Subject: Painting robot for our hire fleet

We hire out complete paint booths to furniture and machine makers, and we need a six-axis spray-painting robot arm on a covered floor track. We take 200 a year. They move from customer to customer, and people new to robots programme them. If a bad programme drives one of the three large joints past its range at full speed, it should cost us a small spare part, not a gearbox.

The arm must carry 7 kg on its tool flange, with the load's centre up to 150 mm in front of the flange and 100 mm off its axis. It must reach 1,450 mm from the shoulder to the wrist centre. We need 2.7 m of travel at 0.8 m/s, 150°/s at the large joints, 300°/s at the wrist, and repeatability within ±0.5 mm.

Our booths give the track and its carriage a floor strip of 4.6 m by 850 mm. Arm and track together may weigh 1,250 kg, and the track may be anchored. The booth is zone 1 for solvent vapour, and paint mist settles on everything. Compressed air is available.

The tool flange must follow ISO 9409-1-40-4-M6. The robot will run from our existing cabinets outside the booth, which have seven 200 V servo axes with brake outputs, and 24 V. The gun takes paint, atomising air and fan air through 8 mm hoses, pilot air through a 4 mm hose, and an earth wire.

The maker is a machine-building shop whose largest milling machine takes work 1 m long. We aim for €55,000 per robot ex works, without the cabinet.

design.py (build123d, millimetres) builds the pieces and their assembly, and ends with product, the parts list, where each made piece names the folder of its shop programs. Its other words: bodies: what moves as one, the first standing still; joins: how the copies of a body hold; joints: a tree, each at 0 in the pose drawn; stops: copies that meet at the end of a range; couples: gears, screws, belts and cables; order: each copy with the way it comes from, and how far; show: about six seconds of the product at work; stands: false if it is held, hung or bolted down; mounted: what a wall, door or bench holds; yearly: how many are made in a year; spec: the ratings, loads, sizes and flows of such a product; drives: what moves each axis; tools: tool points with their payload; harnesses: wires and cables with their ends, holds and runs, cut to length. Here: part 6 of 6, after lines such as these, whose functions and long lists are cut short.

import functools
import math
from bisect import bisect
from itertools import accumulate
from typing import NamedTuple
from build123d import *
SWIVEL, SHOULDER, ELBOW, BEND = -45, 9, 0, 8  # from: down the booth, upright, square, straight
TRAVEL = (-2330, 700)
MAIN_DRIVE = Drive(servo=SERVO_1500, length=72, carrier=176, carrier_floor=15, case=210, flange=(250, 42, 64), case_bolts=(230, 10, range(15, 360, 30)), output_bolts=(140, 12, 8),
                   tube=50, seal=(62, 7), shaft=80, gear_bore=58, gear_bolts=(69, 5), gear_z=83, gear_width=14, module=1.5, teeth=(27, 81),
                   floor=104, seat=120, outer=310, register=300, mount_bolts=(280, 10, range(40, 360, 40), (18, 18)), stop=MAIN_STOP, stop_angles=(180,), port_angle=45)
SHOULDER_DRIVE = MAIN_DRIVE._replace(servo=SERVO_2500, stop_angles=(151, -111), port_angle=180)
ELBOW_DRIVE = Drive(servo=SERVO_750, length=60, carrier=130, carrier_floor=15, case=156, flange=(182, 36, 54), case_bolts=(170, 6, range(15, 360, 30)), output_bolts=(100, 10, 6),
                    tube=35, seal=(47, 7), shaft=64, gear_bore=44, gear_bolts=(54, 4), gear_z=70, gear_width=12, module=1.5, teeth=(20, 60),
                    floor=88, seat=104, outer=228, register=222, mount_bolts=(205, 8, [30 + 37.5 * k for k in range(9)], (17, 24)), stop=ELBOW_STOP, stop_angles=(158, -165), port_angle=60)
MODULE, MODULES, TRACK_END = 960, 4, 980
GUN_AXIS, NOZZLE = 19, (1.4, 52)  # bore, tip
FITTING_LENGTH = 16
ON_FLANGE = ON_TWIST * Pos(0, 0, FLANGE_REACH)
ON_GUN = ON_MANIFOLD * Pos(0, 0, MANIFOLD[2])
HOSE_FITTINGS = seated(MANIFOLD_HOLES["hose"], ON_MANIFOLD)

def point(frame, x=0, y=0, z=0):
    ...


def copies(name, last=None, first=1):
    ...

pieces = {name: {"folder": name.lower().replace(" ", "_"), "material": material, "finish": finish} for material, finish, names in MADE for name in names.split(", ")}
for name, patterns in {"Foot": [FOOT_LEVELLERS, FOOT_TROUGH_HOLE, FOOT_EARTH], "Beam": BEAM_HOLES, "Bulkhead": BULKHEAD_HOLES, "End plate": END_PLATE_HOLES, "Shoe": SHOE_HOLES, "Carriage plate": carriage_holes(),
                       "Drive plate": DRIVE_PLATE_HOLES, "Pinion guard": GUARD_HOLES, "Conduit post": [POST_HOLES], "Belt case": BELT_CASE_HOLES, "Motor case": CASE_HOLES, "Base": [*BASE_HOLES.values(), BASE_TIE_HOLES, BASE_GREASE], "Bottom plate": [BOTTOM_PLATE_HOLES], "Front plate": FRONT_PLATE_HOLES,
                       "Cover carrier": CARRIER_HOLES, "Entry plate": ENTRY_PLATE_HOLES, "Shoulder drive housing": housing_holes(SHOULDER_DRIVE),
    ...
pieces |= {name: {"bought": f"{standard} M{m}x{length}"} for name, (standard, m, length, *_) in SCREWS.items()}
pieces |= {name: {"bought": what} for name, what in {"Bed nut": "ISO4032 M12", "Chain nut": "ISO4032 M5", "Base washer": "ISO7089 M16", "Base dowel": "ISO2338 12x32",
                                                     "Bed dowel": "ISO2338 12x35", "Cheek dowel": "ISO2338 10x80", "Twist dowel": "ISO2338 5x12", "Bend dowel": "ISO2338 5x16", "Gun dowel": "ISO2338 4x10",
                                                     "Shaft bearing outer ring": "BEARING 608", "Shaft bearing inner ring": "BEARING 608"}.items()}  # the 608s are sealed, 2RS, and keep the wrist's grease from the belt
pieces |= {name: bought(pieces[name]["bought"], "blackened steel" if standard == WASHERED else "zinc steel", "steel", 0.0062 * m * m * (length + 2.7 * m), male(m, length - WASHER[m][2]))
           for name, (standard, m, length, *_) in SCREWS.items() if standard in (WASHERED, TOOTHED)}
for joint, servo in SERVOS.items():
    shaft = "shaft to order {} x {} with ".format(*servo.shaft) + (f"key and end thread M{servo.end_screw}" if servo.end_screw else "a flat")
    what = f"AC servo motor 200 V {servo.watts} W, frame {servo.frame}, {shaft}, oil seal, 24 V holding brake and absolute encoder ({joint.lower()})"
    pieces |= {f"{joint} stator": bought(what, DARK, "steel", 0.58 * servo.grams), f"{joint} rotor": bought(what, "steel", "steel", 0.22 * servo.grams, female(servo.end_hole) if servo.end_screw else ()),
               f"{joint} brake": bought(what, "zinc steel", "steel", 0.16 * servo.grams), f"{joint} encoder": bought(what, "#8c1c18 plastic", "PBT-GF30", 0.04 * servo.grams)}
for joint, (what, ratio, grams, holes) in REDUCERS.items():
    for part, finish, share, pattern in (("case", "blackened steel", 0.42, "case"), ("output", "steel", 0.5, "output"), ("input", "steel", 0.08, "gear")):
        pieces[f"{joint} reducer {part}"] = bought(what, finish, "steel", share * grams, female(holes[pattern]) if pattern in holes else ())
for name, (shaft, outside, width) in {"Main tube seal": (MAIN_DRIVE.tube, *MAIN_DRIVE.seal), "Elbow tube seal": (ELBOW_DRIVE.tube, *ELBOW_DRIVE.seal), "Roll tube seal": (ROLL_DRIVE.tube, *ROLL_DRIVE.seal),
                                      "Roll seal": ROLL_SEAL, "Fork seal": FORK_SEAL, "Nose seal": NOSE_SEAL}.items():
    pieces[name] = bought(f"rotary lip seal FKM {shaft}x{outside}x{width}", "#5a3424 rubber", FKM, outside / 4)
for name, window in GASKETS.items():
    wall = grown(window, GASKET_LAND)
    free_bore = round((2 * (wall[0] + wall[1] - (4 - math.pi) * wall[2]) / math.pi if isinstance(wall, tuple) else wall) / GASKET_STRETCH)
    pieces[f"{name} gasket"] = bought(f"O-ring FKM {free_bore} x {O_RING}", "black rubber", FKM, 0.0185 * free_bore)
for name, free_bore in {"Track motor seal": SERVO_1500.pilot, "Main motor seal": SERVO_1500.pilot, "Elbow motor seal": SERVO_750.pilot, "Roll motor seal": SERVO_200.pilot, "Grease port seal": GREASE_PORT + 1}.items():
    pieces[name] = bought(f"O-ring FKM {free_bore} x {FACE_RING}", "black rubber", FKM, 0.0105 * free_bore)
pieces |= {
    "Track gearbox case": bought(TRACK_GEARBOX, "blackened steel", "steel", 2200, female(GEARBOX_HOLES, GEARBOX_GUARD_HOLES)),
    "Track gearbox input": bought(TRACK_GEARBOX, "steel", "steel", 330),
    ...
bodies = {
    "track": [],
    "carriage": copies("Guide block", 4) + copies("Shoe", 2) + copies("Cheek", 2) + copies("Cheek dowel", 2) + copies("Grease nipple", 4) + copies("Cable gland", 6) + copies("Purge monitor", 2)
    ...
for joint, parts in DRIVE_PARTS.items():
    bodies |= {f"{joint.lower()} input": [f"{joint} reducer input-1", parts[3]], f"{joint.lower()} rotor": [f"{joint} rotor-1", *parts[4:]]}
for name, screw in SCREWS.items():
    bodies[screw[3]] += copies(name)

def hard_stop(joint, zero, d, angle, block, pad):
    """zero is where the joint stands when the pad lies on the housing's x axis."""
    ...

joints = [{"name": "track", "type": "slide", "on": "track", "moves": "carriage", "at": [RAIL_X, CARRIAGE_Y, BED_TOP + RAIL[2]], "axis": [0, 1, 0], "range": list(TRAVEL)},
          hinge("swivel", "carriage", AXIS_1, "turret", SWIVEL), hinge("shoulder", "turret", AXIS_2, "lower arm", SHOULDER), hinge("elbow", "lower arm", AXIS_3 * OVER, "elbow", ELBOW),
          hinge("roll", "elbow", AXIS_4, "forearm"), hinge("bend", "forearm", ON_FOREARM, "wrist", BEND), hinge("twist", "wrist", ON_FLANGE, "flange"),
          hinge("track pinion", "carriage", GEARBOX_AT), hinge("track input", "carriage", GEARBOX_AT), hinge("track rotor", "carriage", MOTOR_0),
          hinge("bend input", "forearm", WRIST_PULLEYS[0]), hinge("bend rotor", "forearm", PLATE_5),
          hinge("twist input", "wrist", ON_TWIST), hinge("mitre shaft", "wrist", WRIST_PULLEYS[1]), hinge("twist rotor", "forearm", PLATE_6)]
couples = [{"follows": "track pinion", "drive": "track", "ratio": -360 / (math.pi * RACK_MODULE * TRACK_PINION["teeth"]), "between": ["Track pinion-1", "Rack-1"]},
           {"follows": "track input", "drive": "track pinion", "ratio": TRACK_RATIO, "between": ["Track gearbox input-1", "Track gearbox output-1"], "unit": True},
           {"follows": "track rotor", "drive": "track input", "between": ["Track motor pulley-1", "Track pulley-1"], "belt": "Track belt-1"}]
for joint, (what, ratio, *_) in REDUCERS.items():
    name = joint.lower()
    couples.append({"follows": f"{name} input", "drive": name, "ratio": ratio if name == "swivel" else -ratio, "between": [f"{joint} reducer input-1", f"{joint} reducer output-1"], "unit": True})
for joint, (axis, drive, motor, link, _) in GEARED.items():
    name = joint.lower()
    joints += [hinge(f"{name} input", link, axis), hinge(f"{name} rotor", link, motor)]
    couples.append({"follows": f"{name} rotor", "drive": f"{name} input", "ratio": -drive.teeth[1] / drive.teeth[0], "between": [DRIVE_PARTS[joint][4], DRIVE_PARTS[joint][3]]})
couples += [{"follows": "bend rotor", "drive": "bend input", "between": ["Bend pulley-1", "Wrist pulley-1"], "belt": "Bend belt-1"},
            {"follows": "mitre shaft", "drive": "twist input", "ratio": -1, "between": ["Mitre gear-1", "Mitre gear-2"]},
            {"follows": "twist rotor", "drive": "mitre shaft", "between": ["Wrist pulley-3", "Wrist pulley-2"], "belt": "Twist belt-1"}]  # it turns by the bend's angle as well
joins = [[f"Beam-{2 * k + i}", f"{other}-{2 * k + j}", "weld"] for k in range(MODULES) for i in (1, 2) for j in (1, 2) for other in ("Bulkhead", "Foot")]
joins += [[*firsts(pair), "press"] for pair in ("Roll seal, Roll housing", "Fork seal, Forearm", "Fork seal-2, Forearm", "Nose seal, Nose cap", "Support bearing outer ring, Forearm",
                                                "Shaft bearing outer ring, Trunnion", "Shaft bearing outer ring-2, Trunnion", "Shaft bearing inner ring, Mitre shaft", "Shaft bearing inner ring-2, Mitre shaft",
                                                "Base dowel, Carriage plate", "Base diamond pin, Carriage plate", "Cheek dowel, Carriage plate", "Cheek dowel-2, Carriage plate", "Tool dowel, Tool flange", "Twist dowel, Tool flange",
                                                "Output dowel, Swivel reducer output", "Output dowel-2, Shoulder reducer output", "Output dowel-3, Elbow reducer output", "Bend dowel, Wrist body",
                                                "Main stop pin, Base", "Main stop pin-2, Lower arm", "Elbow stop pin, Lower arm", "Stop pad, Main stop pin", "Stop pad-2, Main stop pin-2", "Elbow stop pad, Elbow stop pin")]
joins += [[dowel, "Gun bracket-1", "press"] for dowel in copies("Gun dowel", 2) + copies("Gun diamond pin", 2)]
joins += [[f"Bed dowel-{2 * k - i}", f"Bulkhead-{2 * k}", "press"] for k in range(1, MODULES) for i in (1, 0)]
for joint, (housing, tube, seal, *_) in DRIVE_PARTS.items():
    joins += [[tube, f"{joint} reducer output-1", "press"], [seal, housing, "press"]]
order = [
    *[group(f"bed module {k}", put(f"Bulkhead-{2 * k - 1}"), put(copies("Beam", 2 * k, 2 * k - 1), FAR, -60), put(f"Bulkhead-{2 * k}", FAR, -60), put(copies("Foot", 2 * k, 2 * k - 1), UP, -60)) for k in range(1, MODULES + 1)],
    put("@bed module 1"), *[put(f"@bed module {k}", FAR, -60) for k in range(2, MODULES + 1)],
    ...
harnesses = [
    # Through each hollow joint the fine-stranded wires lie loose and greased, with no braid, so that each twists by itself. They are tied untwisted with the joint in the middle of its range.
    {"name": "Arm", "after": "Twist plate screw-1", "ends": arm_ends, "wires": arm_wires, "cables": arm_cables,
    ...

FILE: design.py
product = {
    "name": "Six-axis painting robot on a floor track",
    "yearly": 200,
    "pieces": pieces,
    "bodies": bodies,
    "joins": joins,
    "joints": joints,
    "couples": couples,
    # The stop pins of axes 1 to 3 meet their blocks 1 to 2 degrees past the ranges, which are the controller's.
    "stops": [{"joint": "track", "at": TRAVEL[1], "between": ["Shoe-1", "Track buffer-2"]}, {"joint": "track", "at": TRAVEL[0], "between": ["Shoe-1", "Track buffer-3"]},
              *[hard_stop("swivel", -SWIVEL, MAIN_DRIVE, k * MAIN_DRIVE.stop_angles[0], "Main stop block-1", "Stop pad-1") for k in (1, -1)],
              *[hard_stop("shoulder", -SHOULDER, SHOULDER_DRIVE, a, f"Main stop block-{k}", "Stop pad-2") for k, a in enumerate(SHOULDER_DRIVE.stop_angles, 2)],
              *[hard_stop("elbow", 90 - ELBOW, ELBOW_DRIVE, a, f"Elbow stop block-{k}", "Elbow stop pad-1") for k, a in enumerate(ELBOW_DRIVE.stop_angles, 1)]],
    # Motor torque times ratio, at 80 % in the cycloidal reducers and 70 % in the strain wave ones, or the reducer's own rating if that is less.
    "drives": [{"joint": joint.lower(), "by": [f"{joint} stator-1", f"{joint} rotor-1"], "rated": rated, "peak": peak, "speed": speed, "brake": True, **({"with": "bend"} if joint == "Twist" else {})}
               for joint, rated, peak, speed in (("Track", 1300, 2900, 1000), ("Swivel", 470, 1400, 180), ("Shoulder", 970, 2900, 180), ("Elbow", 235, 700, 180),
                                                 ("Roll", 44, 133, 350), ("Bend", 24, 51, 400), ("Twist", 11, 23, 500))],
    "tools": [{"on": "Tool flange-1", "at": point(ON_FLANGE), "payload_kg": 7}],
    "harnesses": harnesses,
    "order": order,
    "show": [{"move": {"track": -200, "swivel": -45, "shoulder": 8, "elbow": 26, "bend": 21}, "seconds": 1},
             {"move": {"track": -1520, "swivel": -60, "roll": 25, "twist": -25}, "seconds": 1.7},
             {"move": {"shoulder": 34, "elbow": -6, "bend": -37, "roll": -20, "twist": 30}, "seconds": 0.8},
             {"move": {"track": -200, "swivel": -30, "roll": 0, "twist": 0}, "seconds": 1.7},
             {"move": {"track": 0, "swivel": 0, "shoulder": 0, "elbow": 0, "bend": 0}, "seconds": 1}],
    "stands": False,
    "mounted": copies("Foot", 2 * MODULES),
    # The arm's 265 kg, and an estimate of 200 kg a metre for the track with its carriage.
    "spec": {"grams": 265000 + 200 * MODULES * MODULE,
             "flows": [{"of": "paint", "bar": 3, "in": point(HOSE_FITTINGS[0], z=FITTING_LENGTH - 2), "out": point(ON_GUN, NOZZLE[1] - 5, 0, GUN_AXIS), "bore": NOZZLE[0]}]},
}
